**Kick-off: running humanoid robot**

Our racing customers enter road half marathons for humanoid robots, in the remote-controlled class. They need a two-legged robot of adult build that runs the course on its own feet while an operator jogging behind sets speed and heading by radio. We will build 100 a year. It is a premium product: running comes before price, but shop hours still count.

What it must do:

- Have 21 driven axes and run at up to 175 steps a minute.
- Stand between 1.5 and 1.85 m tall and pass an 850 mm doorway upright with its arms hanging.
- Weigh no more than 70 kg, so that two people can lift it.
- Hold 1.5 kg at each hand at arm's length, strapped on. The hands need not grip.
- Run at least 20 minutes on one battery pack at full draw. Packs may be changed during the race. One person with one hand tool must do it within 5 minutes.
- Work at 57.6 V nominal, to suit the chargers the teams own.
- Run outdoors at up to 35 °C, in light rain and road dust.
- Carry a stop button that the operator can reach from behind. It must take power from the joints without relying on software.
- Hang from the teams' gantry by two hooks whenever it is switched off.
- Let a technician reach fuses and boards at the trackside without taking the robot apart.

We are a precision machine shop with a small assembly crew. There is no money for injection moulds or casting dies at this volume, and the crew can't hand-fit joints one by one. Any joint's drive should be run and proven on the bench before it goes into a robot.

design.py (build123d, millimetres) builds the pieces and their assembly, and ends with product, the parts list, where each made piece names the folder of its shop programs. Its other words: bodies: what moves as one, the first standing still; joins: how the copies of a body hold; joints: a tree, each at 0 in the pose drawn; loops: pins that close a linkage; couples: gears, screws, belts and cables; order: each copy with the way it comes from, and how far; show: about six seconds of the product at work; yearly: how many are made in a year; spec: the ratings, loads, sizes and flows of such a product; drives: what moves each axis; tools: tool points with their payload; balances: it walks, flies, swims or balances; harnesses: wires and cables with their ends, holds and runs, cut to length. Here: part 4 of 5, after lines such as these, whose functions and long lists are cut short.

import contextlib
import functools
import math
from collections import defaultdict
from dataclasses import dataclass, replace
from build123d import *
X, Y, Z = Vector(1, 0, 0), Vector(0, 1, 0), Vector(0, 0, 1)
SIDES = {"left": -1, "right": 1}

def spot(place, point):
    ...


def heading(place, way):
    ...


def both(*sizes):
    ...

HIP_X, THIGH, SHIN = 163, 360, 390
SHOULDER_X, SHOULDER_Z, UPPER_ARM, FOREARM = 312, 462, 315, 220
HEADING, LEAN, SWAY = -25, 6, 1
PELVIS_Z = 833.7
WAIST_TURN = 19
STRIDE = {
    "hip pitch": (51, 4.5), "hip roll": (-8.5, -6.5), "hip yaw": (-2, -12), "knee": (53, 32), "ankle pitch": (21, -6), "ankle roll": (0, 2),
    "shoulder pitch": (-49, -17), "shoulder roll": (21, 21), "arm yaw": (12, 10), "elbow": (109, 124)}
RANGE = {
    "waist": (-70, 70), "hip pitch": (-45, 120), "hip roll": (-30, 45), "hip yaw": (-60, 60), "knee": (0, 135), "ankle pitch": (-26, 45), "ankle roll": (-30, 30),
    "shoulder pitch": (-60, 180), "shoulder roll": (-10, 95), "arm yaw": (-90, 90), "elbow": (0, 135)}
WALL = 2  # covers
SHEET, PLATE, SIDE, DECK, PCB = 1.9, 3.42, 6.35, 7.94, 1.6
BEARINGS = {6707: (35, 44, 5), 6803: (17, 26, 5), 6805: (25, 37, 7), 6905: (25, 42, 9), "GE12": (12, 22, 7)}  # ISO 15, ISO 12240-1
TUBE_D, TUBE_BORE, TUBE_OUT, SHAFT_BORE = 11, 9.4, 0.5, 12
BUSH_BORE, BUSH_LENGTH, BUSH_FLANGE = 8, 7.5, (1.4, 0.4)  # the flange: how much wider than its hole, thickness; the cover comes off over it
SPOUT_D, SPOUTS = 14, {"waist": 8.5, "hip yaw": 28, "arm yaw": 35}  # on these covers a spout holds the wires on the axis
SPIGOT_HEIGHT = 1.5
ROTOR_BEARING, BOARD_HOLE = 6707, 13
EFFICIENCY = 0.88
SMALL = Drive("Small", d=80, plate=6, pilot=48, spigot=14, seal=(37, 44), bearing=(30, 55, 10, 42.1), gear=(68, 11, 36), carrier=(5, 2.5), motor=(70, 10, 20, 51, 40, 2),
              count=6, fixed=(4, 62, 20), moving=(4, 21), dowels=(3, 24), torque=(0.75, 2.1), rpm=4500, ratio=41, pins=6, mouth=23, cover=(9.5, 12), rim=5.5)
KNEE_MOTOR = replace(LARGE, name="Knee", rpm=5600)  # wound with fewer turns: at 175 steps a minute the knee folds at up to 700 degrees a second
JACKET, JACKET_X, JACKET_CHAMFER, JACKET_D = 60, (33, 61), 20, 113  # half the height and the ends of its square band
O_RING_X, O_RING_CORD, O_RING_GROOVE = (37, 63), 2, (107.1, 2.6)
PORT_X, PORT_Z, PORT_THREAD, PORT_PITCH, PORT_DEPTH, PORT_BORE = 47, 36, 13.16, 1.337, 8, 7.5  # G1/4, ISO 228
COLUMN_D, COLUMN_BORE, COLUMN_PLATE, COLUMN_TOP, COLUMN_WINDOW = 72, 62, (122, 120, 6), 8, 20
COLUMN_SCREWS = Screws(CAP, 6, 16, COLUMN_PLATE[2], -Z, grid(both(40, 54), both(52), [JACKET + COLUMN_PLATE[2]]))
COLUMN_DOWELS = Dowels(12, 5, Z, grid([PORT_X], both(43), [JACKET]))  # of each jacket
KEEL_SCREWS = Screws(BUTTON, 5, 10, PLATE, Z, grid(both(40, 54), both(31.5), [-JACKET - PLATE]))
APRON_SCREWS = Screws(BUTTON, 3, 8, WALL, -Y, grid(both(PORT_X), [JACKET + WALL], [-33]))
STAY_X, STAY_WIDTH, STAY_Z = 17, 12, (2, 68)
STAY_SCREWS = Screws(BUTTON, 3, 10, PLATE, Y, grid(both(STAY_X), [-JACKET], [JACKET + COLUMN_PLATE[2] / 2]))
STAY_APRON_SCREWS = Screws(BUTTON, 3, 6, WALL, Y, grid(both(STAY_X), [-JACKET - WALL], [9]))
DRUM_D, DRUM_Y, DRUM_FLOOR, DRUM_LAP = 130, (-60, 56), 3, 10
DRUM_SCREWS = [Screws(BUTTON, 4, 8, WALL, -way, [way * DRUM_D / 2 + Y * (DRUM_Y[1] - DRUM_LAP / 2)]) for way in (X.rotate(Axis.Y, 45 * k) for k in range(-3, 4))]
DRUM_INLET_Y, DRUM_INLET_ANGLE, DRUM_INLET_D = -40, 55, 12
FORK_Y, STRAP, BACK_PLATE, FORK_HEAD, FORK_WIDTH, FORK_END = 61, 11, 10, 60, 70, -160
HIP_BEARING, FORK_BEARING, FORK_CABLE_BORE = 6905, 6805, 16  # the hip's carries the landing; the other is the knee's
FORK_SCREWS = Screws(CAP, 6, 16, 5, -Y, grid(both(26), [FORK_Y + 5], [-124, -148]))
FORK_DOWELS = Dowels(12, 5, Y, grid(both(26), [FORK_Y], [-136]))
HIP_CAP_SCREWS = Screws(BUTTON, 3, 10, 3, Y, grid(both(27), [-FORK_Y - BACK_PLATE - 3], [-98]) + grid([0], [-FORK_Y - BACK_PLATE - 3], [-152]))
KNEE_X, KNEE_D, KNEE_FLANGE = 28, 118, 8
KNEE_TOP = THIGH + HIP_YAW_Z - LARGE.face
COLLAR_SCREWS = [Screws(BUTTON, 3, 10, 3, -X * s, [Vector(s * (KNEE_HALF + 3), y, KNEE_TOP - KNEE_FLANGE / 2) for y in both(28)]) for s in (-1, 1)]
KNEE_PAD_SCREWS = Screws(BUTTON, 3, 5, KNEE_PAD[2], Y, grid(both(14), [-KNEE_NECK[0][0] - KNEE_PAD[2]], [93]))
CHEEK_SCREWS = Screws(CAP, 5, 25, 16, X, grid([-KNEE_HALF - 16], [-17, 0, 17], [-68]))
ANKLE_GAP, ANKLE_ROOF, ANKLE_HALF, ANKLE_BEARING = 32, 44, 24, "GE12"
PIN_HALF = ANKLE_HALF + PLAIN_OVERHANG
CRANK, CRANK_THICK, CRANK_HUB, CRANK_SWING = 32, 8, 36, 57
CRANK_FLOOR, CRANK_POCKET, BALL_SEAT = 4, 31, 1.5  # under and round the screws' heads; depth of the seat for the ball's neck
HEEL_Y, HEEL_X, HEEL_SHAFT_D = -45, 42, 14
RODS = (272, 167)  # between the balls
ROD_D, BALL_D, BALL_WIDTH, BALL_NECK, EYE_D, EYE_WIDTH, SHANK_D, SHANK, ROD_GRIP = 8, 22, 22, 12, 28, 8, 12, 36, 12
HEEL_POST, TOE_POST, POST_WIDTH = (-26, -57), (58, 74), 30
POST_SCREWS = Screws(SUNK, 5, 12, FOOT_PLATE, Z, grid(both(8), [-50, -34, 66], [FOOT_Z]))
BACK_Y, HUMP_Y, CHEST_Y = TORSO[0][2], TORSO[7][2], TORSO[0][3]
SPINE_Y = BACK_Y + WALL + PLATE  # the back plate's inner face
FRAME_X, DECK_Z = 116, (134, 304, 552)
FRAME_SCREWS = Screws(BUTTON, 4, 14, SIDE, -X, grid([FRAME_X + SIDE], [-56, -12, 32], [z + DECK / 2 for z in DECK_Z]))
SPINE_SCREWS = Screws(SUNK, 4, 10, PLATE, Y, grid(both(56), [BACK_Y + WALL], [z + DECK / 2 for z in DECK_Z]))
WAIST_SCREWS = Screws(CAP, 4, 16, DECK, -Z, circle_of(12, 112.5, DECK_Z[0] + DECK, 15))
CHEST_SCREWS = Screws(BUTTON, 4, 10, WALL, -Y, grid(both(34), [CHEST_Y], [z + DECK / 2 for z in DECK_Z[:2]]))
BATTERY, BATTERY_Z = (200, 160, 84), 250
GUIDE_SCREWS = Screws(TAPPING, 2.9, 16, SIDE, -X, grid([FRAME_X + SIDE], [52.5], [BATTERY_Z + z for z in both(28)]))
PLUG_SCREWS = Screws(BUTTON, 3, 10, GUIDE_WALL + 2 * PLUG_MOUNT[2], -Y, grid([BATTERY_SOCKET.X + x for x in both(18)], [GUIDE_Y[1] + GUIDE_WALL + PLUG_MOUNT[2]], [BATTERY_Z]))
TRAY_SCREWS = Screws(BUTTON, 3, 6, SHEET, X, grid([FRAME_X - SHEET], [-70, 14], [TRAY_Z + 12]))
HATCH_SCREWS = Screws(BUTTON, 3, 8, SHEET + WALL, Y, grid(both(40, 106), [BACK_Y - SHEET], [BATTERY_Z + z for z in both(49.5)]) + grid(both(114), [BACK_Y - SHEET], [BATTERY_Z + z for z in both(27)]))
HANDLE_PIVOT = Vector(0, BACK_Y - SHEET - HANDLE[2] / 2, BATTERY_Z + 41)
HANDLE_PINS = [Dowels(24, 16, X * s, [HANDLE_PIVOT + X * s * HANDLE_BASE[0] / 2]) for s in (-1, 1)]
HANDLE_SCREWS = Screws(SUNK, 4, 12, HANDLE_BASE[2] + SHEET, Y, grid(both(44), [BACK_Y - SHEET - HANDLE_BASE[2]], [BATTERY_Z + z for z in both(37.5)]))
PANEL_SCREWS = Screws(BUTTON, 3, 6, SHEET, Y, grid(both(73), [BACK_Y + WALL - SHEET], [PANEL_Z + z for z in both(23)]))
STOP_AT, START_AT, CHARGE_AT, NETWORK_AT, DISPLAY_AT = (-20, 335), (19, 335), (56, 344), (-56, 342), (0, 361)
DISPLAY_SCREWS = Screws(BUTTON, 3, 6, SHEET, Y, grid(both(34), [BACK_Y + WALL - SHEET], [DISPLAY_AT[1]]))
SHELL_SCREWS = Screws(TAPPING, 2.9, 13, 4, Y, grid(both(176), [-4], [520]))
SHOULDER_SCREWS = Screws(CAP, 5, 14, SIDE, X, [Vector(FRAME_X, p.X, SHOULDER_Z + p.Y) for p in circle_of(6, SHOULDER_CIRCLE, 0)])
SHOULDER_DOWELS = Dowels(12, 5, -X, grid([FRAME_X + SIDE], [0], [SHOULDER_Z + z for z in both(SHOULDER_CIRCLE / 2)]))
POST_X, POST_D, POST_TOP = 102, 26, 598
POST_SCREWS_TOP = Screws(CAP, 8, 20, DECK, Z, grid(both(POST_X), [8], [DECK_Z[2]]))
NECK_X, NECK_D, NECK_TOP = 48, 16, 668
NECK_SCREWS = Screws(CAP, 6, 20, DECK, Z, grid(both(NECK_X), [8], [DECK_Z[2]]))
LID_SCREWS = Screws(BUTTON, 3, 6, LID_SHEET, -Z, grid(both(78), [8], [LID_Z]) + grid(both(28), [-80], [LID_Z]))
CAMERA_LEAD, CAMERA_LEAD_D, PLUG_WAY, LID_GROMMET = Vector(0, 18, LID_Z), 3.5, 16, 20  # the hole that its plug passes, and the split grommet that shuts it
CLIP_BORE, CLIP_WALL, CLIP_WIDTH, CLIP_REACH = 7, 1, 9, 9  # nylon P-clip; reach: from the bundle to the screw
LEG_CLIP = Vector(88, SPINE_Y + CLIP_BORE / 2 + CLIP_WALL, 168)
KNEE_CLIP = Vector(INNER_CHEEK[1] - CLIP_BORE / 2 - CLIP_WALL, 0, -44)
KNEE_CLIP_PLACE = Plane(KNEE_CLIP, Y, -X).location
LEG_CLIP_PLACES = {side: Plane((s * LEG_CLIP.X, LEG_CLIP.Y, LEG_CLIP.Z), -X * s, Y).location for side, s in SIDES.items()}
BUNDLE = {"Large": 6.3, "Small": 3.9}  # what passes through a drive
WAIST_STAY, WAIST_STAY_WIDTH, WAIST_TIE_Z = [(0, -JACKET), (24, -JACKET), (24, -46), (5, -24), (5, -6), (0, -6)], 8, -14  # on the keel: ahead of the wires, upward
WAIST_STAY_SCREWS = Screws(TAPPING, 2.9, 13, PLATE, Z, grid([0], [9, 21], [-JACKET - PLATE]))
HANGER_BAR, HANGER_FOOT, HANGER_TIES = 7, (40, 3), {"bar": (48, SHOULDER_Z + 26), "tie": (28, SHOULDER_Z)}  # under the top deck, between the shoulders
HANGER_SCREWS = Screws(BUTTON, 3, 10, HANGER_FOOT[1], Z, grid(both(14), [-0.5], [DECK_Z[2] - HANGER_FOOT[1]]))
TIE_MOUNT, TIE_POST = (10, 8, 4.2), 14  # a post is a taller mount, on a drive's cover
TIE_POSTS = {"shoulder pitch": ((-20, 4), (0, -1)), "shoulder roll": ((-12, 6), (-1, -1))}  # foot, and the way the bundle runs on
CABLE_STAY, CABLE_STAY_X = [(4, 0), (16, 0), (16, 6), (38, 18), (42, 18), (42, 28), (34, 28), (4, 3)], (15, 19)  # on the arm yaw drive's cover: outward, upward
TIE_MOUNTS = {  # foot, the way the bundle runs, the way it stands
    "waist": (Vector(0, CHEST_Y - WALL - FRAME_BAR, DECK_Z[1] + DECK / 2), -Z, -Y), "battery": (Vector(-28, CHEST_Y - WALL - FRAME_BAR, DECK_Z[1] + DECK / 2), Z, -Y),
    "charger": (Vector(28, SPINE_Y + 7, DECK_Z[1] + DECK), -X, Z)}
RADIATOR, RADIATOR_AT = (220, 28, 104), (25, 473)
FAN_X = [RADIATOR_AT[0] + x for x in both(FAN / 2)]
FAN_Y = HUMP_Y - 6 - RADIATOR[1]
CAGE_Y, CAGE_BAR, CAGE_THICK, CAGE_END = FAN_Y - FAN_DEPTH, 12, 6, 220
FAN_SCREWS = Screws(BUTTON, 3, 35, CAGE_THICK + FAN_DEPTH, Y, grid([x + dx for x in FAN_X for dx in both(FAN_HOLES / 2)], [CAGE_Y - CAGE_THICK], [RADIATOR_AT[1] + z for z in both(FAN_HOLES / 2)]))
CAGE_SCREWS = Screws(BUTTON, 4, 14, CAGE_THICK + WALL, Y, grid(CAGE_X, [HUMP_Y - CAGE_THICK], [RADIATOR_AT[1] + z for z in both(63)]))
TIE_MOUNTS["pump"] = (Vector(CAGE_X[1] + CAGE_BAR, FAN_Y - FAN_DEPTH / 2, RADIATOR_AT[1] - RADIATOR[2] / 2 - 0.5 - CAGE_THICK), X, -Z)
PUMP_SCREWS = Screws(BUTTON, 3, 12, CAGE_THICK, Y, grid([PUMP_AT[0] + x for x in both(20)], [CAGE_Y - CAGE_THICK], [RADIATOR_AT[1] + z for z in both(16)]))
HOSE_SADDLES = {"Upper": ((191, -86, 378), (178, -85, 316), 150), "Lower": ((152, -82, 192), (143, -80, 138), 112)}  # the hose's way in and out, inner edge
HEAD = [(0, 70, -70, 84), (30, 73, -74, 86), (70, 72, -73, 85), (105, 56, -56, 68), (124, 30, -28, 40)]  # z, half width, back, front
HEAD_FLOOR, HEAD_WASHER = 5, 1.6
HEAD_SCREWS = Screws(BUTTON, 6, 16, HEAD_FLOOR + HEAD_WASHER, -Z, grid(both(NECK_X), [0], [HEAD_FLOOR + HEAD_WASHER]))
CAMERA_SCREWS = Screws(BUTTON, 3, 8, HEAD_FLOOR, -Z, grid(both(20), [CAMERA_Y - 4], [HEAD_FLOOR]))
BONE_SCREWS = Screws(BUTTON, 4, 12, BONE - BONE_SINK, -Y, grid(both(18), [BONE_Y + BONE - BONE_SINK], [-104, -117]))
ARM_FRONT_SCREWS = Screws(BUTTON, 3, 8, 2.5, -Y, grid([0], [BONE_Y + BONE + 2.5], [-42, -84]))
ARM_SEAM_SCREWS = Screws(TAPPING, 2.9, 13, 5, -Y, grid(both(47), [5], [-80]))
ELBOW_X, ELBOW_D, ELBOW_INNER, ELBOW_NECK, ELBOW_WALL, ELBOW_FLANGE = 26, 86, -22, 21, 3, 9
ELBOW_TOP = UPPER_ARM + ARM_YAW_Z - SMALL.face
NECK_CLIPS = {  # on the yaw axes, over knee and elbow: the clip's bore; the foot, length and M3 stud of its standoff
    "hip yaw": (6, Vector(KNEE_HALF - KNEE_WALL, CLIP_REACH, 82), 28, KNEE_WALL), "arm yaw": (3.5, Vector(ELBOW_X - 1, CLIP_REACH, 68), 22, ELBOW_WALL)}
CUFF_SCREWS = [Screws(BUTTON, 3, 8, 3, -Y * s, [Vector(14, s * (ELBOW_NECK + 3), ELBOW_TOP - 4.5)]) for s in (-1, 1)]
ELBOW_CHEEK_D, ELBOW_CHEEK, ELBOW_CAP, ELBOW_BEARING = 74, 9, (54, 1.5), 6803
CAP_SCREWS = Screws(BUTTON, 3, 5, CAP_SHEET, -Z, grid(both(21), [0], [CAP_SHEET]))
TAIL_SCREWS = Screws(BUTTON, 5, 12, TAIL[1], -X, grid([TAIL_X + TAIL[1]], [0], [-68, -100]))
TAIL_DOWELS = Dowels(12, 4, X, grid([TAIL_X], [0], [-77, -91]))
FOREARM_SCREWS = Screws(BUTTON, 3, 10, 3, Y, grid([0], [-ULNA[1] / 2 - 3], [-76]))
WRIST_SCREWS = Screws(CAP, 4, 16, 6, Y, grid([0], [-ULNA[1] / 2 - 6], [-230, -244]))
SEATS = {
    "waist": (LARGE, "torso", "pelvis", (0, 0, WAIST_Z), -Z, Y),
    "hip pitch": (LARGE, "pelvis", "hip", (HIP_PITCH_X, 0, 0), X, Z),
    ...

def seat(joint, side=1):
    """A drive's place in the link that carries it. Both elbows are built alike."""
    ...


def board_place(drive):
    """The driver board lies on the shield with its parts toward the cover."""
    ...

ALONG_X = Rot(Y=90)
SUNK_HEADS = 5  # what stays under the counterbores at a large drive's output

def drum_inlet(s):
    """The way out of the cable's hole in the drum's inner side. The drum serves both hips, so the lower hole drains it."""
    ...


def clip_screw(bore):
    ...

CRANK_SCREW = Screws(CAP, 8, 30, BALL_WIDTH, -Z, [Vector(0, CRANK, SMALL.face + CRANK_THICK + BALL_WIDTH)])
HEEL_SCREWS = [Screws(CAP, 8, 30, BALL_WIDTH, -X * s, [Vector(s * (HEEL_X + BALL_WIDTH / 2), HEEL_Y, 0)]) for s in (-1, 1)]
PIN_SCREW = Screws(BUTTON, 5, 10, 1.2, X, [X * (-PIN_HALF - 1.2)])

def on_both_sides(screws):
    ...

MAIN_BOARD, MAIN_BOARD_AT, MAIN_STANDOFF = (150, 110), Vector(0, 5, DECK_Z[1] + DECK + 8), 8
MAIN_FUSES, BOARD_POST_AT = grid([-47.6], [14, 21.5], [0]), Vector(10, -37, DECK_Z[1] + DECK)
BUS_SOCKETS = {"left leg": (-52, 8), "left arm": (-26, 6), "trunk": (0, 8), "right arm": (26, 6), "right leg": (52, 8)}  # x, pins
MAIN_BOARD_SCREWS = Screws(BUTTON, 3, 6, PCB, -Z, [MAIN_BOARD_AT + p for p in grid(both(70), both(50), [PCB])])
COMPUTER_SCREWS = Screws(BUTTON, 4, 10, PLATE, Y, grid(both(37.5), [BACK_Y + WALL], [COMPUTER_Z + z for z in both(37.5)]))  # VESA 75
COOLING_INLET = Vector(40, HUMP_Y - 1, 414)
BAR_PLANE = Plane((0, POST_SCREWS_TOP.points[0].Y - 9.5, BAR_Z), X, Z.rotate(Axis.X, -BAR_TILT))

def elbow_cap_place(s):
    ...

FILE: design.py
# ---------------------------------------------------------------- the pose
FRAME = {"pelvis": Pos(0, 0, PELVIS_Z) * Rot(Z=HEADING) * Rot(X=-LEAN) * Rot(Y=SWAY)}
JOINTS, LOOPS, COUPLES, DRIVES, JOINS, ORDER = [], [], [], [], [], []
PLACES, BODIES, SCREWS, DOWELS = defaultdict(list), {"pelvis": []}, {}, {}
ANGLE, OFFSET = {}, {}


def named(side, link):
    return link if link in ("pelvis", "torso", "waist") else f"{side} {link}"


def hinge(side, joint, on, moves, at, axis, angle):
    name, on, moves = (named(side, word) for word in (joint, on, moves))
    FRAME[moves], ANGLE[name], OFFSET[moves] = FRAME[on] * Location(Vector(at), axis, angle), angle, Pos(-Vector(at))
    JOINTS.append({"name": name, "type": "hinge", "on": on, "moves": moves, "at": FRAME[moves].position, "axis": heading(FRAME[on], axis), "range": [end - angle for end in RANGE[joint]]})


CRANK_BALL = Vector(0, CRANK, SMALL.face + CRANK_THICK + BALL_WIDTH / 2)


def ankle_linkage(side, level, rod, length, heel_x):
    """Turns a crank to where its rod meets the heel."""
    s, crank, rod, joint = SIDES[side], f"{side} {level} crank", f"{side} {rod}", f"{level} ankle drive"
    drive, heel = FRAME[f"{side} shin"] * seat(joint, s), spot(FRAME[f"{side} foot"], (s * heel_x, HEEL_Y, 0))
    at_lift = lambda lift: Plane(drive.position, heading(FRAME[f"{side} shin"], (-Y).rotate(Axis.X, -lift)).cross(heading(drive, Z)), heading(drive, Z)).location
    low, high = -80, 80
    while high - low > 1e-7:
        lift = (low + high) / 2
        low, high = (lift, high) if (spot(at_lift(lift), CRANK_BALL) - heel).length < length else (low, lift)
    FRAME[crank] = at_lift(lift)
    ball, across = spot(FRAME[crank], CRANK_BALL), heading(FRAME[f"{side} shin"], X)
    FRAME[rod] = Plane(ball, (heel - ball).cross(across).cross(heel - ball), heel - ball).location
    JOINTS.append({"name": f"{side} {joint}", "type": "hinge", "on": f"{side} shin", "moves": crank, "at": drive.position, "axis": -across, "range": [round(end - lift) for end in both(CRANK_SWING)]})
    JOINTS.append({"name": rod, "type": "ball", "on": crank, "moves": rod, "at": ball, "axis": across, "range": {"tilt": both(15), "lean": both(15), "turn": both(90)}})
    LOOPS.append({"type": "ball", "between": [rod, f"{side} foot"], "at": heel, "axis": heading(FRAME[f"{side} foot"], X)})


hinge("", "waist", "pelvis", "torso", (0, 0, 0), Z, WAIST_TURN)
for side, s in SIDES.items():
    for joint, on, moves, at, axis in (
            ("hip pitch", "pelvis", "hip", (s * HIP_X, 0, 0), X), ("hip roll", "hip", "thigh", (0, 0, 0), -Y * s), ("hip yaw", "thigh", "lower thigh", (0, 0, -THIGH), Z * s),
            ("knee", "lower thigh", "shin", (0, 0, 0), -X), ("ankle pitch", "shin", "cross", (0, 0, -SHIN), X), ("ankle roll", "cross", "foot", (0, 0, 0), -Y * s),
            ("shoulder pitch", "torso", "shoulder", (s * SHOULDER_X, 0, SHOULDER_Z), X), ("shoulder roll", "shoulder", "upper arm", (0, 0, 0), -Y * s),
            ("arm yaw", "upper arm", "lower arm", (0, 0, -UPPER_ARM), Z * s), ("elbow", "lower arm", "forearm", (0, 0, 0), X)):
        hinge(side, joint, on, moves, at, axis, STRIDE[joint][s > 0])
    ankle_linkage(side, "upper", "long rod", RODS[0], HEEL_X)
    ankle_linkage(side, "lower", "short rod", RODS[1], -HEEL_X)

# ---------------------------------------------------------------- order of assembly
benches = [ORDER]


def copy_of(piece, body, place=Location()):
    PLACES[piece].append(FRAME[body] * place)
    BODIES.setdefault(body, []).append(f"{piece}-{len(PLACES[piece])}")
    return BODIES[body][-1]


def step(copies, body, way, travel):
    benches[-1].append({"put": list(copies), **({"from": heading(FRAME[body], way), "travel": travel} if way is not None else {})})
    return copies


def put(piece, body, way=None, travel=60, place=Location(), **joins):
    name = copy_of(piece, body, place)
    step([name], body, way, travel)
    JOINS.extend([name, other, how] for how, other in joins.items())
    return name


def fasten(screws, body, place=Location(), beside=None, travel=None):
    """Screws that sit in a hollow link are first brought in from beside it."""
    screws = screws.moved(place)
    SCREWS[screws.name] = screws
    names = [copy_of(screws.name, body, Plane(p, z_dir=-screws.way).location) for p in screws.points]
    if beside is None:
        step(names, body, -screws.way, travel or screws.length + 5)
    else:
        benches[-1].append({"put": names, "path": [heading(FRAME[body], move) for move in (-screws.way * (screws.length + 0.5), beside)]})


def press_dowels(dowels, body, holder, place=Location(), travel=None):
    dowels = dowels.moved(place)
    DOWELS[dowels.name] = dowels
    names = [copy_of(dowels.name, body, Plane(p + dowels.way * (dowels.out - dowels.length), z_dir=dowels.way).location) for p in dowels.points]
    JOINS.extend([name, holder, "press"] for name in step(names, body, dowels.way, travel or dowels.length + 5))


def put_bearing(number, shaft, housing, place, way, travel=30):
    """Shaft and housing are each a (body, copy); the place and the way are the product's."""
    rings = [copy_of(f"Bearing {number} {ring} ring", body, FRAME[body].inverse() * place) for ring, (body, _) in (("inner", shaft), ("outer", housing))]
    benches[-1].append({"put": rings, "from": way, "travel": travel})
    JOINS.extend([ring, other, "press"] for ring, (_, other) in zip(rings, (shaft, housing)) if other)
    return rings


def facing(body, point, way):
    return FRAME[body] * Plane(point, z_dir=way).location, heading(FRAME[body], -way)


@contextlib.contextmanager
def group(name, body, way, travel):
    benches.append([])
    yield
    ORDER.append({"group": name, "steps": benches.pop()})
    step([f"@{name}"], body, way, travel)


FORKS = {"knee": FORK_BEARING, "elbow": ELBOW_BEARING}  # the bearings that stand on a drive's cover
PARTS, CLIPS, HOLDS = {}, {}, defaultdict(dict)  # of each drive and at each joint, by the joint's name


def held_at(place, point, way):
    return {"at": spot(place, point), "along": heading(place, way)}


def build_drive(side, joint):
    """Builds a drive on the bench, and slides it into the link that carries it."""
    (drive, case, output), s, name = SEATS[joint][:3], SIDES.get(side, 1), named(side, joint)
    case, output, rotor, size = named(side, case), named(side, output), f"{name} rotor", drive.name
    at, out = seat(joint, s), heading(seat(joint, s), Z)
    turned = Location() if "crank" in output else OFFSET.get(output, Location()) * at
    if s < 0 and joint in ("hip pitch", "hip roll", "shoulder pitch", "shoulder roll"):  # their links serve both sides
        turned *= Rot(Z=180)
    FRAME[rotor], reach = FRAME[case] * at, drive.face - drive.rear_z + 10
    motor, under_board = KNEE_MOTOR if joint == "knee" else drive, Pos(0, 0, drive.board_z)
    with group(f"{name} drive".replace("drive drive", "drive"), case, -out, reach):
        housing = put(f"{size} drive housing", case, place=at)
        stator = put(f"{motor.name} stator", case, -out, reach, at, glue=housing)
        put(f"{size} bearing shield", case, -out, 30, at)
        board = put(f"{size} driver board", case, -out, 30, at * board_place(drive), solder=stator)
        fasten(drive.board_screws, case, at)
        put(f"{size} socket gasket", case, -out, 20, at, glue=board)
        with group(f"{name} cover", case, -out, 30):
            lid = put(f"{joint.capitalize() if joint in FORKS | SPOUTS else size} drive cover", case, place=at)
            if joint in FORKS:  # pressed on first, with the bare cover on a post under its journal
                put_bearing(FORKS[joint], (case, lid), (output, None), *facing(case, spot(at, Z * (drive.rear_z - 2 - BEARINGS[FORKS[joint]][2])), out))
            put("Tube bearing", case, out, 20, at * Pos(0, 0, drive.rear_z), press=lid)
            if joint in SPOUTS:
                mouth = at * Pos(0, 0, drive.rear_z - SPOUTS[joint]) * Rot(X=180)
                HOLDS[name]["grip"] = {"by": put(f"{size} cable grip", case, -out, 20, mouth, glue=lid), **held_at(FRAME[case] * mouth, -Z * BUSH_LENGTH / 2, -Z)}
        fasten(drive.cover_screws, case, at)
        with group(f"{name} cartridge", case, out, reach):
            nose = put(f"{size} gear housing", case, place=at)
            press_dowels(drive.ring_dowel, case, nose, at)
            step([copy_of(f"{size} roller bearing outer ring", case, at), roller := copy_of(f"{size} roller bearing inner ring", output, turned)], case, -out, 30)
            with group(f"{name} flange", output, heading(turned, Z), reach):  # dowels and tube are pressed in with the bare flange on a hollow anvil
                flange = put(f"{size} output flange", output, place=turned, press=roller)
                press_dowels(drive.output_dowels, output, flange, turned)
                tube = put(f"{size} cable tube", output, heading(turned, Z), reach, turned, press=flange)
            put(f"{size} output seal", case, out, 20, at, press=nose)
            _, carrier, shaft = step([copy_of(f"{size} ring gear", case, at), copy_of(f"{size} planet carrier", output, turned), copy_of(f"{size} eccentric shaft", rotor)], case, -out, reach)
            fasten(drive.flange_screws, output, turned)
            fasten(drive.ring_screws, case, at)  # drawn tight once the housing's bore has centred the ring gear
            with group(rotor, rotor, -Z, reach):
                hub = put(f"{size} rotor hub", rotor)
                magnets = put(f"{motor.name} rotor", rotor, -Z, 40, glue=hub)
                put_bearing(ROTOR_BEARING, (rotor, hub), (case, None), *facing(rotor, Z * drive.race_z, Z))
                put("Rotor encoder magnet", rotor, -Z, 20, under_board, glue=hub)
            fasten(drive.hub_screws, rotor, travel=50)
            put("Output encoder magnet", output, heading(turned, -Z), 20, turned * under_board, glue=tube)
        for screws in drive.radial_screws:
            fasten(screws, case, at)
        if joint == "shoulder pitch":
            put("Cable bush", output, heading(turned, -Z), 20, turned * Pos(0, 0, drive.rear_z - TUBE_OUT) * Rot(X=180), glue=tube)
        if joint in TIE_POSTS:
            foot, run = (Vector(s * x, y) for x, y in TIE_POSTS[joint])
            post = at * Plane(foot + Z * drive.rear_z, run.cross(-Z), -Z).location
            HOLDS[name]["post"] = {"tie": put("Tie post", case, -out, 20, post, glue=lid), **held_at(FRAME[case] * post, Z * (TIE_POST + BUNDLE[size] / 2), Y)}
        if joint == "arm yaw":
            stay = at * Plane((s * sum(CABLE_STAY_X) / 2, 0, drive.rear_z), -X, -Z).location
            beside = Vector(s * (CABLE_STAY_X[0] - BUNDLE[size] / 2), CABLE_STAY[4][0] - 1.5, drive.rear_z - (CABLE_STAY[4][1] + CABLE_STAY[5][1]) / 2)
            HOLDS[f"{side} shoulder roll"]["stay"] = {"tie": put("Cable stay", case, -out, 20, stay, glue=lid), **held_at(FRAME[case] * at, beside, Z)}
    JOINTS.append({"name": rotor, "type": "hinge", "on": case, "moves": rotor, "at": FRAME[rotor].position, "axis": next(j["axis"] for j in JOINTS if j["name"] == name)})
    # The carrier turns against the eccentric shaft. At the waist it is the case that moves, so the sign is the other.
    COUPLES.append({"follows": rotor, "drive": name, "ratio": drive.ratio if joint == "waist" else -drive.ratio, "between": [shaft, carrier], "unit": True})
    rated, peak = (round(torque * drive.ratio * EFFICIENCY - 0.3) for torque in drive.torque)
    DRIVES.append({"joint": name, "by": [stator, magnets], "rated": rated, "peak": peak, "speed": round(6 * motor.rpm / drive.ratio, -1), "brake": False})
    PARTS[name] = {"board": board, "pins": drive.pins}


def mount_drive(side, joint):
    build_drive(side, joint)
    fasten(SEATS[joint][0].fixed_screws, named(side, SEATS[joint][1]), seat(joint, SIDES.get(side, 1)))


def bolt_to_output(side, joint, under_head, travel=None):
    drive, output = SEATS[joint][0], named(side, SEATS[joint][2])
    place = Location() if "crank" in output else OFFSET.get(output, Location()) * seat(joint, SIDES.get(side, 1))
    fasten(drive.moving_screws(under_head), output, place, travel=travel)


def line_cable_bore(piece, side, joint):
    """Keeps the twisting wires off the edge of the link's bore. The drive's spigot shuts the flange in."""
    drive, link = SEATS[joint][0], named(side, SEATS[joint][2])
    floor = OFFSET.get(link, Location()) * seat(joint, SIDES.get(side, 1)) * Pos(0, 0, drive.face + SPIGOT_HEIGHT + 0.5) * Rot(X=180)
    return {"by": put(piece, link, heading(floor, Z), 20, floor), **held_at(FRAME[link] * floor, -Z * BUSH_LENGTH / 2, -Z)}


def put_neck_clip(side, joint, turn=Location()):
    """Holds the wires on a yaw drive's axis, inside the link that it turns."""
    size, link, (bore, foot, length, _) = SEATS[joint][0].name, named(side, SEATS[joint][2]), NECK_CLIPS[joint]
    stand = turn * Plane(foot, Y, -X).location
    place, out = stand * Pos(-CLIP_REACH, 0, length + CLIP_WALL + bore / 2), heading(stand, Z)
    put(f"{size} clip standoff", link, out, 80, stand)
    clip = put(f"{size} neck clip", link, out, 60, place)
    fasten(clip_screw(bore), link, place, travel=60)
    HOLDS[named(side, joint)]["clip"] = {"by": clip, "after": clip, **held_at(FRAME[link] * place, Vector(), Y)}

def build_pelvis():
    put("Keel", "pelvis")
    HOLDS["waist"]["tie"] = {"tie": put("Waist cable stay", "pelvis", Z, 20), **held_at(FRAME["pelvis"], Z * WAIST_TIE_Z, -Z)}
    fasten(WAIST_STAY_SCREWS, "pelvis")
    for side, s in SIDES.items():
        turn = Rot(Z=90 - 90 * s)
        with group(f"{side} jacket", "pelvis", Z, 40):
            press_dowels(COLUMN_DOWELS, "pelvis", put("Pelvis jacket", "pelvis", place=turn), turn)
            for x in reversed(O_RING_X):
                put("Jacket O-ring", "pelvis", -X * s, 60, turn * Pos(x, 0, 0) * ALONG_X)
            mount_drive(side, "hip pitch")
            for way in (-Y, Y):
                put("Hose elbow", "pelvis", way, 30, Plane(Vector(s * PORT_X, 0, PORT_Z) + way * JACKET, -Z, way).location)
    fasten(KEEL_SCREWS, "pelvis")
    with group("waist", "pelvis", Z, 90):
        put("Waist cup", "torso")
        put("Base deck", "torso", Z, 30)
        fasten(WAIST_SCREWS, "torso")
        mount_drive("", "waist")
        with group("waist column", "pelvis", -Z, 60):
            put("Waist column", "pelvis")
            line_cable_bore("Cable liner", "", "waist")
        bolt_to_output("", "waist", COLUMN_TOP)
        for x in (-2 * STAY_X, 0):
            put("Pelvis stay", "pelvis", -Y, 30, Pos(x, 0, 0))
        fasten(STAY_SCREWS, "pelvis")
    for s in (-1, 1):
        fasten(replace(COLUMN_SCREWS, points=[p for p in COLUMN_SCREWS.points if p.Y * s > 0]), "pelvis", beside=Y * 80 * s)
    put("Pelvis cover", "pelvis", -Z, 110)
    for screws in (APRON_SCREWS, STAY_APRON_SCREWS):
        fasten(screws, "pelvis")


def build_foot(side):
    shin, cross, foot = (f"{side} {link}" for link in ("shin", "cross", "foot"))
    with group(foot, shin, -Z, 70):
        shaft = put("Ankle cross", cross)
        for piece, span, way in (("Heel post", HEEL_POST, -Y), ("Toe post", TOE_POST, Y)):
            with group(f"{side} {piece.lower()}", foot, way, 30):
                post = put(piece, foot)
                put_bearing(ANKLE_BEARING, (cross, shaft), (foot, post), *facing(foot, Y * span[0], way))
                if span == HEEL_POST:
                    put("Heel shaft", foot, X, 60, Pos(0, HEEL_Y, 0), press=post)
        plate = put("Foot", foot, -Z, 30)
        fasten(POST_SCREWS, foot)
        put("Sole", foot, -Z, 40, glue=plate)  # a bare sole without upper
    for s in (-1, 1):
        put("Ankle spacer", cross, X * s, 30, Rot(Y=90 * s))
        put_bearing(ANKLE_BEARING, (cross, None), (shin, f"{side.capitalize()} shin-1"), *facing(cross, X * s * ANKLE_HALF, -X * s))
    put("Ankle pin", cross, X, 60)
    put("Ankle washer", cross, -X, 20, Pos(-PIN_HALF, 0, 0) * Rot(Y=-90))
    fasten(PIN_SCREW, cross)


def build_rod(side, level, kind, length, heel_side):
    crank, rod, foot = f"{side} {level} crank", f"{side} {kind.lower()} rod", f"{side} foot"
    balls = ((crank, Pos(CRANK_BALL)), (foot, Pos(heel_side * HEEL_X, HEEL_Y, 0) * ALONG_X))
    with group(rod, crank, Z, 40):
        put(f"{kind} ankle rod", rod)
        for end, ball in zip((Location(), Pos(0, 0, length) * Rot(X=180)), balls):
            put("Rod lock nut", rod, heading(end, -Z), 30, end * Pos(0, 0, SHANK) * Rot(Z=30))
            step([copy_of("Rod end eye", rod, end), copy_of("Rod end ball", *ball)], rod, heading(end, -Z), 30)
    fasten(CRANK_SCREW, crank)
    fasten(HEEL_SCREWS[heel_side > 0], foot)


def build_leg(side):
    s = SIDES[side]
    hip, thigh, lower, shin = (f"{side} {link}" for link in ("hip", "thigh", "lower thigh", "shin"))
    over, around = Rot(Y=90 - 90 * s), Rot(Z=90 - 90 * s)
    put("Hip bracket", hip, X * s, 40, over)
    bolt_to_output(side, "hip pitch", SUNK_HEADS)
    mount_drive(side, "hip roll")
    with group(f"{side} drum", hip, -Y, 150):
        drum = put("Hip drum", hip, place=over)
        put_bearing(HIP_BEARING, (hip, drum), (thigh, None), *facing(hip, Y * (-FORK_Y - BACK_PLATE), Y))  # on the bench, before the cable passes the journal
        inlet = over * Plane(Y * DRUM_INLET_Y + drum_inlet(s) * DRUM_D / 2, z_dir=drum_inlet(s)).location
        put("Grommet", hip, heading(inlet, Z), 20, inlet)
    for screws in DRUM_SCREWS:
        fasten(screws, hip, over)
    put("Thigh strap", thigh, Y, 40)
    bolt_to_output(side, "hip roll", SUNK_HEADS)
    with group(f"{side} barrel", thigh, -Y, 70):
        press_dowels(FORK_DOWELS, thigh, put("Thigh barrel", thigh, place=around))
        mount_drive(side, "hip yaw")
    fasten(FORK_SCREWS, thigh)
    put("Thigh back plate", thigh, -Y, 40)  # in each fork the idle cheek slides over the bearing, which centres it before its screws go in
    fasten(FORK_SCREWS, thigh, Rot(Z=180))
    with group(f"{side} knee housing", lower, -Z, 40):
        put("Knee housing", lower, place=around)
        line_cable_bore("Cable liner", side, "hip yaw")
        put("Knee collar", lower, Z, 110)
        for screws in COLLAR_SCREWS:
            fasten(screws, lower)
        put("Knee pad", lower, -Y, 60)
        fasten(KNEE_PAD_SCREWS, lower)
    bolt_to_output(side, "hip yaw", KNEE_FLANGE, KNEE_TOP + KNEE_D)
    mount_drive(side, "knee")
    put_neck_clip(side, "hip yaw", around)
    put("Hip cap", thigh, -Y, 50)
    fasten(HIP_CAP_SCREWS, thigh)
    with group(shin, shin, X * s, 110):
        put(f"{side.capitalize()} shin", shin)
        for level in ("upper", "lower"):
            mount_drive(side, f"{level} ankle drive")
            put("Ankle crank", f"{side} {level} crank", Z, 30)
            bolt_to_output(side, f"{level} ankle drive", CRANK_FLOOR)
    bolt_to_output(side, "knee", SUNK_HEADS + 2)
    put("Knee cheek", shin, -X * s, 30, around)
    fasten(CHEEK_SCREWS, shin, around)
    CLIPS[f"{side} knee"] = put("Cable clip", shin, -X * s, 20, around * KNEE_CLIP_PLACE)
    fasten(clip_screw(CLIP_BORE), shin, around * KNEE_CLIP_PLACE)
    build_foot(side)
    build_rod(side, "upper", "Long", RODS[0], s)
    build_rod(side, "lower", "Short", RODS[1], -s)


def put_tie_mount(name, on):
    foot, run, up = TIE_MOUNTS[name]
    CLIPS[name] = put("Tie mount", "torso", up, 8, Plane(foot, run.cross(up), up).location, glue=on)


def about_battery(turn):
    return Pos(0, 0, BATTERY_Z) * Rot(Y=turn) * Pos(0, 0, -BATTERY_Z)


def build_frame():
    for (side, s), frame_screws, shoulder_screws in zip(reversed(SIDES.items()), on_both_sides(FRAME_SCREWS), on_both_sides(SHOULDER_SCREWS)):
        with group(f"{side} side", "torso", X * s, 40):
            put("Side plate", "torso", place=Pos((s - 1) * (FRAME_X + SIDE / 2), 0, 0))
            with group(f"{side} shoulder tube", "torso", X * s, 30):
                tube = put("Shoulder tube", "torso", place=Pos(0, 0, SHOULDER_Z) * Rot(Z=90 - 90 * s))
                press_dowels(SHOULDER_DOWELS, "torso", tube, Rot(Z=90 - 90 * s))
                mount_drive(side, "shoulder pitch")
            fasten(shoulder_screws, "torso")
        fasten(replace(frame_screws, points=frame_screws.points[0::3]), "torso")
    put("Battery tray", "torso", -Y, 200)
    for screws in on_both_sides(TRAY_SCREWS):
        fasten(screws, "torso", beside=Y * 200)
    for (side, s), screws in zip(reversed(SIDES.items()), on_both_sides(GUIDE_SCREWS)):
        with group(f"{side} guide", "torso", Y, 60):
            put("Battery guide", "torso", place=about_battery(90 - 90 * s))
            if s < 0:
                step([copy_of("Plug mount", "torso", Plane(p, z_dir=-Y).location) for p in PLUG_SCREWS.points], "torso", Y, 15)
                put("Battery plug", "torso", -Y, 50)
                fasten(PLUG_SCREWS, "torso")
        fasten(screws, "torso")
    with group("middle deck", "torso", -Y, 220):
        deck = put("Middle deck", "torso")
        for name in ("waist", "battery", "charger"):
            put_tie_mount(name, deck)
        put("Board post", "torso", Z, 20, Pos(BOARD_POST_AT), glue=deck)
        step([copy_of("Board standoff", "torso", Pos(p - Z * (PCB + MAIN_STANDOFF))) for p in MAIN_BOARD_SCREWS.points], "torso", Z, 20)
        put("Main board", "torso", Z, 30, Pos(MAIN_BOARD_AT))
        fasten(MAIN_BOARD_SCREWS, "torso")
    with group("top deck", "torso", Z, 120):
        put("Top deck", "torso")
        step([copy_of("Neck post", "torso", Pos(p.X, p.Y, 0)) for p in NECK_SCREWS.points], "torso", Z, 60)
        fasten(NECK_SCREWS, "torso")
        hanger = put("Cable hanger", "torso", -Z, 20)
        fasten(HANGER_SCREWS, "torso")
        for side, s in SIDES.items():
            for (hold, (x, z)), way in zip(HANGER_TIES.items(), (-X, X)):
                HOLDS[f"{side} shoulder pitch"][hold] = {"tie": hanger, **held_at(FRAME["torso"], (s * x, 0, z), way * s)}
        step([copy_of("Lid standoff", "torso", Pos(p.X, p.Y, DECK_Z[2] + DECK)) for p in LID_SCREWS.points], "torso", Z, 20)
        lid = put("Neck lid", "torso", Z, 110)
        fasten(LID_SCREWS, "torso")
        put("Neck seal", "torso", Z, 110, glue=lid)
    for screws in on_both_sides(FRAME_SCREWS):
        fasten(replace(screws, points=screws.points[1::3] + screws.points[2::3]), "torso")
    with group("spine", "torso", -Y, 80):
        spine = put("Spine plate", "torso")
        put("Computer", "torso", Y, 30)
        fasten(COMPUTER_SCREWS, "torso")
        put("Receiver", "torso", -Y, 30, glue=spine)
        for side, place in LEG_CLIP_PLACES.items():
            CLIPS[f"{side} waist"] = put("Cable clip", "torso", Y, 20, place)
            fasten(clip_screw(CLIP_BORE), "torso", place)
        step([copy_of("Cage standoff", "torso", Plane(Vector(p.X, BACK_Y + WALL, p.Z), X, -Y).location) for p in CAGE_SCREWS.points], "torso", -Y, 20)
        step([copy_of("Standoff nut", "torso", Plane(Vector(p.X, SPINE_Y, p.Z), X, Y).location) for p in CAGE_SCREWS.points], "torso", Y, 10)
        with group("panel", "torso", -Y, 40):
            panel = put("Switch panel", "torso")
            on_panel = lambda x, z: Plane((x, BACK_Y + WALL - SHEET, z), X, -Y).location
            for piece, at in (("Stop button", STOP_AT), ("Power button", START_AT), ("Charge socket", CHARGE_AT)):
                put(piece, "torso", -Y, 40, on_panel(*at))
                put("Panel nut", "torso", Y, 40, on_panel(*at) * Pos(0, 0, -SHEET - 3))
            put("Network socket", "torso", -Y, 40, on_panel(*NETWORK_AT), snap=panel)
            put("Display", "torso", Y, 40)
            fasten(DISPLAY_SCREWS, "torso")
        fasten(PANEL_SCREWS, "torso")
    fasten(SPINE_SCREWS, "torso")


HEAD_PLACE = Pos(0, NECK_SCREWS.points[0].Y, NECK_TOP)


def build_head():
    with group("head", "torso", Z, 70):
        head = put("Head", "torso", place=HEAD_PLACE)
        put("Depth camera", "torso", -Z, 40, HEAD_PLACE)
        fasten(CAMERA_SCREWS, "torso", HEAD_PLACE)
    step([copy_of("Head washer", "torso", HEAD_PLACE * Pos(p - Z * HEAD_WASHER)) for p in HEAD_SCREWS.points], "torso", Z, HEAD[-1][0])
    fasten(HEAD_SCREWS, "torso", HEAD_PLACE)
    put("Lid grommet", "torso", Z, 20, Pos(CAMERA_LEAD))
    put("Headband", "torso", Z, 140, HEAD_PLACE, glue=head)
    put("Wig", "torso", Z, 100, HEAD_PLACE, glue=head)  # wig tape, which peels off


def put_shell(kind, way):
    with group(kind, "torso", way, 150):
        shell = put(f"{kind.capitalize()} shell", "torso")
        for side, s in SIDES.items():
            put(f"{side.capitalize()} {kind} boss", "torso", -way, 130, glue=shell)
            for trim in ("flank", "shoulder ring"):
                put(f"{side.capitalize()} {kind} {trim}", "torso", X * s, 80, glue=shell)
            if kind == "chest":
                put(f"{side.capitalize()} vent cloth", "torso", -X * s, 20, glue=shell)
        if kind == "back":
            put("Back vent cloth", "torso", -way, 20, glue=shell)
    return shell


def dress_back():
    back = put_shell("back", -Y)
    with group("collar", "torso", Z, 70):
        bar = put("Collar bar", "torso")
        for p in POST_SCREWS_TOP.points:
            put("Lifting post", "torso", BAR_PLANE.y_dir, 30, Pos(p.X, p.Y, 0), weld=bar)
    fasten(POST_SCREWS_TOP, "torso", beside=Y * 120)
    for bezel in ("Receiver bezel", "Panel bezel"):
        put(bezel, "torso", -Y, 20, glue=back)
    put("Cooler grommet", "torso", -Y, 20, Plane(COOLING_INLET + Y, z_dir=-Y).location)
    with group("cooler", "torso", -Y, 40):
        put_tie_mount("pump", put("Fan cage", "torso"))
        for x in FAN_X:
            put("Fan", "torso", Y, 80, Plane((x, FAN_Y, RADIATOR_AT[1]), X, -Y).location)
        put("Radiator", "torso", Y, 60)
        fasten(FAN_SCREWS, "torso")
        put("Pump", "torso", X, 60)
        fasten(PUMP_SCREWS, "torso")
    fasten(CAGE_SCREWS, "torso", travel=HUMP_Y - CAGE_Y + 20)
    build_head()
    for side, s in SIDES.items():
        for level in HOSE_SADDLES:
            put(f"{side.capitalize()} {level.lower()} hose saddle", "torso", (X * s - Y).normalized(), 40, glue=back)
    put("Bib", "torso", -Y, 30, glue=back)
    put("Shoulder patch", "torso", (Z - Y).normalized(), 30, glue=back)
    step([copy_of("Eye bolt", "torso", Pos(p.X, p.Y, POST_TOP)) for p in POST_SCREWS_TOP.points], "torso", Z, 25)


def build_arm(side):
    s = SIDES[side]
    shoulder, upper, lower, forearm = (f"{side} {link}" for link in ("shoulder", "upper arm", "lower arm", "forearm"))
    with group(f"{side} shoulder bracket", shoulder, X * s, 30):
        put("Shoulder bracket", shoulder, place=Rot(Y=90 - 90 * s))
        HOLDS[f"{side} shoulder pitch"]["grip"] = line_cable_bore("Small cable grip", side, "shoulder pitch")
    bolt_to_output(side, "shoulder pitch", 4)
    mount_drive(side, "shoulder roll")
    put("Arm bone", upper, Y, 30)
    bolt_to_output(side, "shoulder roll", 4)
    with group(f"{side} sleeve", upper, -Z, 40):
        put("Arm sleeve", upper)
        mount_drive(side, "arm yaw")
    fasten(BONE_SCREWS, upper)
    with group(f"{side} elbow housing", lower, -Z, 30):
        put("Elbow housing", lower)
        line_cable_bore("Cable bush", side, "arm yaw")
        put("Elbow cuff", lower, Z, 110)
        for screws in CUFF_SCREWS:
            fasten(screws, lower)
    bolt_to_output(side, "arm yaw", ELBOW_FLANGE, ELBOW_TOP + ELBOW_D)
    mount_drive(side, "elbow")
    put_neck_clip(side, "arm yaw")
    put("Front arm cover", upper, Y, 70)
    fasten(ARM_FRONT_SCREWS, upper)
    with group(f"{side} rear cover", upper, -Y, 110):
        rear = put("Rear arm cover", upper)
        put(f"{side.capitalize()} shoulder pad", upper, X * s, 40, glue=rear)
    fasten(ARM_SEAM_SCREWS, upper)
    put("Driven elbow cheek", forearm, X, 30)
    bolt_to_output(side, "elbow", 4)
    with group(f"{side} forearm bone", forearm, -X, 40):
        press_dowels(TAIL_DOWELS, forearm, put("Forearm bone", forearm))
    fasten(TAIL_SCREWS, forearm)
    put("Idle elbow cheek", forearm, -X, 30)
    fasten(on_both_sides(TAIL_SCREWS)[1], forearm)
    for end in (1, -1):
        put("Elbow cap", forearm, X * end, 20, elbow_cap_place(end))
        fasten(CAP_SCREWS, forearm, elbow_cap_place(end))
    put("Forearm shell", forearm, -Z, 260)
    fasten(FOREARM_SCREWS, forearm)
    put(f"{side.capitalize()} hand", forearm, -Z, 50, Pos(0, 0, -FOREARM))
    fasten(WRIST_SCREWS, forearm)


def close_chest():
    """Six screws open the way to boards, fuses and plugs."""
    put_shell("chest", Y)
    fasten(CHEST_SCREWS, "torso")
    fasten(SHELL_SCREWS, "torso", travel=-HUMP_Y + 20)


def put_battery():
    """The pack goes in last, so all wiring is done on a dead robot."""
    with group("battery", "torso", -Y, 190):
        put("Battery", "torso")
        put("Hatch", "torso", -Y, 20)
        for name, turn in (("upper handle", about_battery(0)), ("lower handle", about_battery(180))):
            FRAME[name] = FRAME["torso"] * turn
            with group(name, "torso", -Y, 20):
                base = put("Handle base", "torso", place=turn)
                handle = put("Battery handle", name, -Y, 20)
                washers = step([copy_of("Handle washer", "torso", turn * Plane(pins.points[0], z_dir=pins.way).location) for pins in HANDLE_PINS], "torso", -Y, 20)
                for pins in HANDLE_PINS:
                    press_dowels(pins, "torso", base, turn, 40)
            JOINTS.append({"name": name, "type": "hinge", "on": "torso", "moves": name, "at": spot(FRAME[name], HANDLE_PIVOT), "axis": heading(FRAME[name], -X), "range": [0, 90], "holds_by": [washers[0], handle]})
        fasten(HANDLE_SCREWS, "torso")
    fasten(HATCH_SCREWS, "torso")


build_pelvis()
for side in SIDES:
    build_leg(side)
build_frame()
dress_back()
for side in SIDES:
    build_arm(side)
close_chest()
put_battery()


# ---------------------------------------------------------------- wiring
# Rails  pack   57.6 V, XT90 (45 A) and AWG8: battery to the main board's J1; charged through the panel's socket, J11, 5 A fuse
#        drives 57.6 V behind two 25 A fuses side by side, precharge and main switch: J2 and J6 legs, J4 trunk (30 A fuses, three AWG16
#               a pole; two to the ankles), J3 and J5 arms (10 A fuses, two AWG20 a pole). The wires are PTFE; a Micro-Fit+ contact bears 13 A, or 10 A among six.
#               With 88% for motor and inverter, at rated torque and full speed a hip takes 16 A, a knee 28 A and a small drive 7 A.
#               The branches share one budget. A shunt behind the main switch measures their sum, and the processor scales all torques down to hold it to 35 A rms,
#               and to 70 A for 0.2 s. Within that each branch is held to the current given with its cable, and to twice that for 0.2 s.
#               In running the legs push off in turn, with 43 A each and 26 A rms together; trunk and arms add 8 A.
#               The main switch is two 100 V MOSFETs side by side, whose body diodes return braking current to the pack. Their gate driver and the precharge relay
#               are fed through the stop button, which so cuts the rail without the processor. The processor then also disables the drives over CAN.
#        logic  12 V 3.3 A from the board's converter, behind the power button and a 2 A fuse of its own on the pack: J7 computer, J9 fans and pump, J12 receiver
# Each motor and its thermistor are soldered to the driver board behind it, which also carries both angle sensors. The drives have no brakes.
# Supply and CAN go from drive to drive: trunk, waist - left hip pitch - right hip pitch; leg, hip roll - hip yaw - knee - upper - lower ankle drive;
# arm, shoulder pitch - shoulder roll - arm yaw - elbow. J10 takes stop button, power button and gauge; J8 and the camera reach the computer by USB.
# In the seven hollow joints the wires lie loose and straight on the axis between two grips, which are closed with the joint at the middle of its range.
# They fill 45% of the tube at most, and twist by 350 degrees a metre at waist and hip yaw (198 and 175 mm free), by 540 at shoulder pitch and arm yaw (220 and 171).
HARNESSES = []
MAIN, LEG_AMPS = "Main board-1", 28
CAN_PAIR = {"kind": "2x0.14 twisted pair PTFE torsion robot cable, 120 ohm", "d": 1.8}


def along(body, *points, s=1):
    """Points of the right side, or their mirror images."""
    return [spot(FRAME[body], (s * x, y, z)) for x, y, z in points]


def placed(body, point, s=1, **ways):
    return {"at": along(body, point, s=s)[0]} | {word: heading(FRAME[body], Vector(s * way.X, way.Y, way.Z)) for word, way in ways.items()}


def terminal(copy, by, point, out, row=X, **words):
    return {"on": copy, "by": by, **placed("torso", point, out=out, row=row), **words}


def tied(name, bundle):
    foot, run, up = TIE_MOUNTS[name]
    return {"tie": CLIPS[name], **placed("torso", foot + up * (TIE_MOUNT[2] + bundle / 2), along=run)}


def main_socket(number):
    return {"board": MAIN, "ref": f"J{number}"}


def harness(name, after, ends, runs, holds=None, cover=None, **conductors):
    HARNESSES.append({"name": name, "after": after, "ends": ends, "holds": holds or {}, "runs": [{"via": run, "cover": cover} if cover else run for run in runs], **conductors})


def bus_cable(side, source, target, laid, route, amps, holds=None, cover="braid", **words):
    """Supply and CAN from the main board, or from the drive before, to a drive. A drive's two sockets are wired alike.
    The words are those of the plug at the source; where the wires pass a bore, its housing goes on after threading."""
    def end(name, arriving):
        if name in BUS_SOCKETS:
            bus = list(BUS_SOCKETS).index(name) + 1
            return main_socket(bus + 1) | {"keyed": "label"}, BUS_SOCKETS[name][1], bus
        mirrored = name.startswith("left") and name not in ("left elbow", "left hip pitch")
        return {"board": PARTS[name]["board"], "ref": "J1" if arriving != mirrored else "J2", "keyed": "label"}, PARTS[name]["pins"], ""

    (a, a_pins, bus), (b, b_pins, _) = end(source, False), end(named(side, target), True)
    net = lambda name: f"{name}{bus}>{name}" if bus else name
    each = min(a_pins, b_pins) // 2 - 1
    size = "AWG20" if target in ("shoulder pitch", "shoulder roll", "arm yaw", "elbow") else "AWG16"
    contact = {"amps": 13 if each < 3 else 10, "mm2": 1.35}  # Micro-Fit+
    wires = [[net("VBUS"), f"out.{1 + k}", f"in.{1 + k}", f"{size} red PTFE flex", amps / each] for k in range(each)]
    wires += [["GND", f"out.{a_pins // 2 + k}", f"in.{b_pins // 2 + k}", f"{size} black PTFE flex", amps / each] for k in range(each)]
    cores = [[net(name), str(a_pins - back), str(b_pins - back), colour, 0.05] for name, back, colour in (("CANH", 1, "white"), ("CANL", 0, "blue"))]
    harness(named(side, target), laid, {"out": a | contact | words, "in": b | contact}, [["out", *route, "in"]], holds, cover, wires=wires, cables=[CAN_PAIR | {"from": "out", "to": "in", "cores": cores}])


def over_cover(side, joint, *points):
    """Points behind a drive, given from the middle of its cover; the first lies just outside the outgoing plug."""
    drive, s = SEATS[joint][0], SIDES.get(side, 1)
    place = FRAME[named(side, SEATS[joint][1])] * seat(joint, s)
    return [spot(place, (s * x, y, drive.rear_z - behind)) for x, y, behind in ((-drive.socket_x - 4, drive.mouth + 19, 6), *points)]


def to_post(side, joint, length):
    foot, run = (Vector(v) for v in TIE_POSTS[joint])
    return [length, *over_cover(side, joint, foot - run.normalized() * 12 + Z * (TIE_POST + 3)), "post"]


def through_spout(side, joint, loop, rise, straight):
    """From the outgoing plug in a loop over the spout, and from its grip down the axis."""
    drive, top = SEATS[joint][0], SPOUTS[joint] + rise
    return [loop, *over_cover(side, joint, (-12, 32, top - 3), (-5, 13, top)), "grip", straight, *over_cover(side, joint, (0, 0, -10), (0, 0, drive.rear_z - drive.face))[1:]]


def wire_trunk():
    bus_cable("", "trunk", "waist", "@spine", [85, *along("torso", (0, 58, 354), (0, 78, 344)), "tie", 150, *along("torso", (-10, 76, 205), (-15, 60, 178))], 25,
              {"tie": tied("waist", CLIP_BORE)})
    HOLDS["waist"]["grip"]["after"] = "@waist"
    HOLDS["waist"]["stay"] = {"tie": "Pelvis stay-1", "after": "@waist", **placed("pelvis", (STAY_WIDTH / 2 - STAY_X, PLATE - JACKET + BUNDLE["Large"] / 2, 28), along=Z)}
    bus_cable("left", "waist", "hip pitch", "@left jacket", [*through_spout("", "waist", 90, 11, 207), "tie", 135, *along("pelvis", (0, -22, -44), (-2, -48, -15)), "stay", 95, *along("pelvis", (-4, -42, 58), (-6, -25, 69))], 24,
              HOLDS["waist"], None, after="@waist", fitted_in_place=True)
    bus_cable("right", "left hip pitch", "hip pitch", "@right jacket", [60, *along("pelvis", (0, 15, 64))], 16, cover=None)

def wire_leg(side, s):
    n, hip, thigh, lower, shin = 1 + (s > 0), *(f"{side} {link}" for link in ("hip", "thigh", "lower thigh", "shin"))
    on, inlet = functools.partial(along, s=s), drum_inlet(1)
    bus_cable(side, f"{side} leg", "hip roll", f"@{side} hip roll drive",
              [375, *on("torso", (52, 56, 352), (52, 70, 342), (48, 68, 305), (50, 68, 215), (62, 40, 186), (80, -50, 192), (LEG_CLIP.X, -90, 188)), "clip",
               335, *on("torso", (LEG_CLIP.X, -95, 125)), *on("pelvis", (50, -100, 80)), *on(hip, (-88, -72, 62), (-60, -46, 78)), "grommet",
               135, *on(hip, (-18, -40, 30), (15, -42, 24), (48, -38, 17), (54, -24, 15))], LEG_AMPS,
              {"clip": {"by": CLIPS[f"{side} waist"], "after": "@spine", **placed("torso", LEG_CLIP, s, along=-Z)},
               "grommet": {"by": f"Grommet-{n}", "after": f"@{side} drum", **placed(hip, Y * DRUM_INLET_Y + inlet * (DRUM_D / 2 - 1), s, along=-inlet)}}, after="@spine", fitted_in_place=True)
    bus_cable(side, f"{side} hip roll", "hip yaw", f"@{side} hip roll drive",
              [190, *on(hip, (54, -24, -15), (42, -39, -10), (10, -42, -1), (0, -58, 0), (0, -70, 0)), *on(thigh, (2, -86, -14), (10, -78, -44)), "tie", 140, *on(thigh, (22, -52, -94), (48, -18, -92), (56, 12, -114))], LEG_AMPS,
              {"tie": {"tie": f"Thigh back plate-{n}", "after": f"Thigh back plate-{n}", **placed(thigh, (19 - CLIP_BORE / 2, -65, -68), s, along=-Z)}})
    HARNESSES[-1]["ends"]["in"] |= {"after": f"Thigh back plate-{n}", "fitted_in_place": True}
    bus_cable(side, f"{side} hip yaw", "knee", f"@{side} knee drive", [*through_spout(side, "hip yaw", 115, 17, 186), "clip", 70, *on(lower, (-20, 7, 65))], LEG_AMPS,
              HOLDS[f"{side} hip yaw"], None, fitted_in_place=True)
    bus_cable(side, f"{side} knee", "upper ankle drive", CLIPS[f"{side} knee"],
              [195, *on(lower, (-43, -15, 66), (-60, -9, 84), (-76, -2, 55), (-70, 0, 5)), "clip", 120, *on(shin, (-62, 6, -78), (-56, 32, -104), (-42, 39, -114))], 14,
              {"clip": {"by": CLIPS[f"{side} knee"], **placed(shin, KNEE_CLIP, s, along=-Z)}})
    bus_cable(side, f"{side} upper ankle drive", "lower ankle drive", f"@{side} lower ankle drive", [140, *on(shin, (-32, 37, -144), (-22, 28, -166), (0, 14, -176), (22, 8, -184))], 7)


def wire_arm(side, s):
    shoulder, upper, lower = (f"{side} {link}" for link in ("shoulder", "upper arm", "lower arm"))
    on = functools.partial(along, s=s)
    bus_cable(side, f"{side} arm", "shoulder pitch", "@middle deck", [140, *on("torso", (28, 50, 356), (62, 36, 362), (100, 44, 348)), "tie", 145, *on("torso", (122, 30, 394), (165, -4, 398), (187, -12, 416))], 8,
              {"tie": {"tie": f"Side plate-{1 + (s < 0)}", **placed("torso", (FRAME_X - 2.5, 52, 372), s, along=Z)}})
    bus_cable(side, f"{side} shoulder pitch", "shoulder roll", f"@{side} shoulder roll drive",
              [*to_post(side, "shoulder pitch", 65), 140, *on("torso", (140, 16, 484), (80, 2, 488)), "bar", 72, *on("torso", (9, 0, 475)), "tie", 229, *on("torso", (170, 0, SHOULDER_Z), (215, 0, SHOULDER_Z)), "grip",
               145, *on(shoulder, (-45, -10, 0), (-41, -27, 4), (-15, -34, 12), (28, -35, 14), (41, -24, 12))], 7, HOLDS[f"{side} shoulder pitch"], None, fitted_in_place=True)
    bus_cable(side, f"{side} shoulder roll", "arm yaw", f"@{side} sleeve",
              [*to_post(side, "shoulder roll", 70), 170, *on(upper, (-4, -43, -45)), "stay", 36, *on(upper, (12, -41, -98))], 7, HOLDS[f"{side} shoulder roll"], None)
    bus_cable(side, f"{side} arm yaw", "elbow", f"@{side} elbow drive", [*through_spout(side, "arm yaw", 110, 13, 183), "clip", 55, *along(lower, (-14, 6, 50))], 7,
              HOLDS[f"{side} arm yaw"], None, fitted_in_place=True)
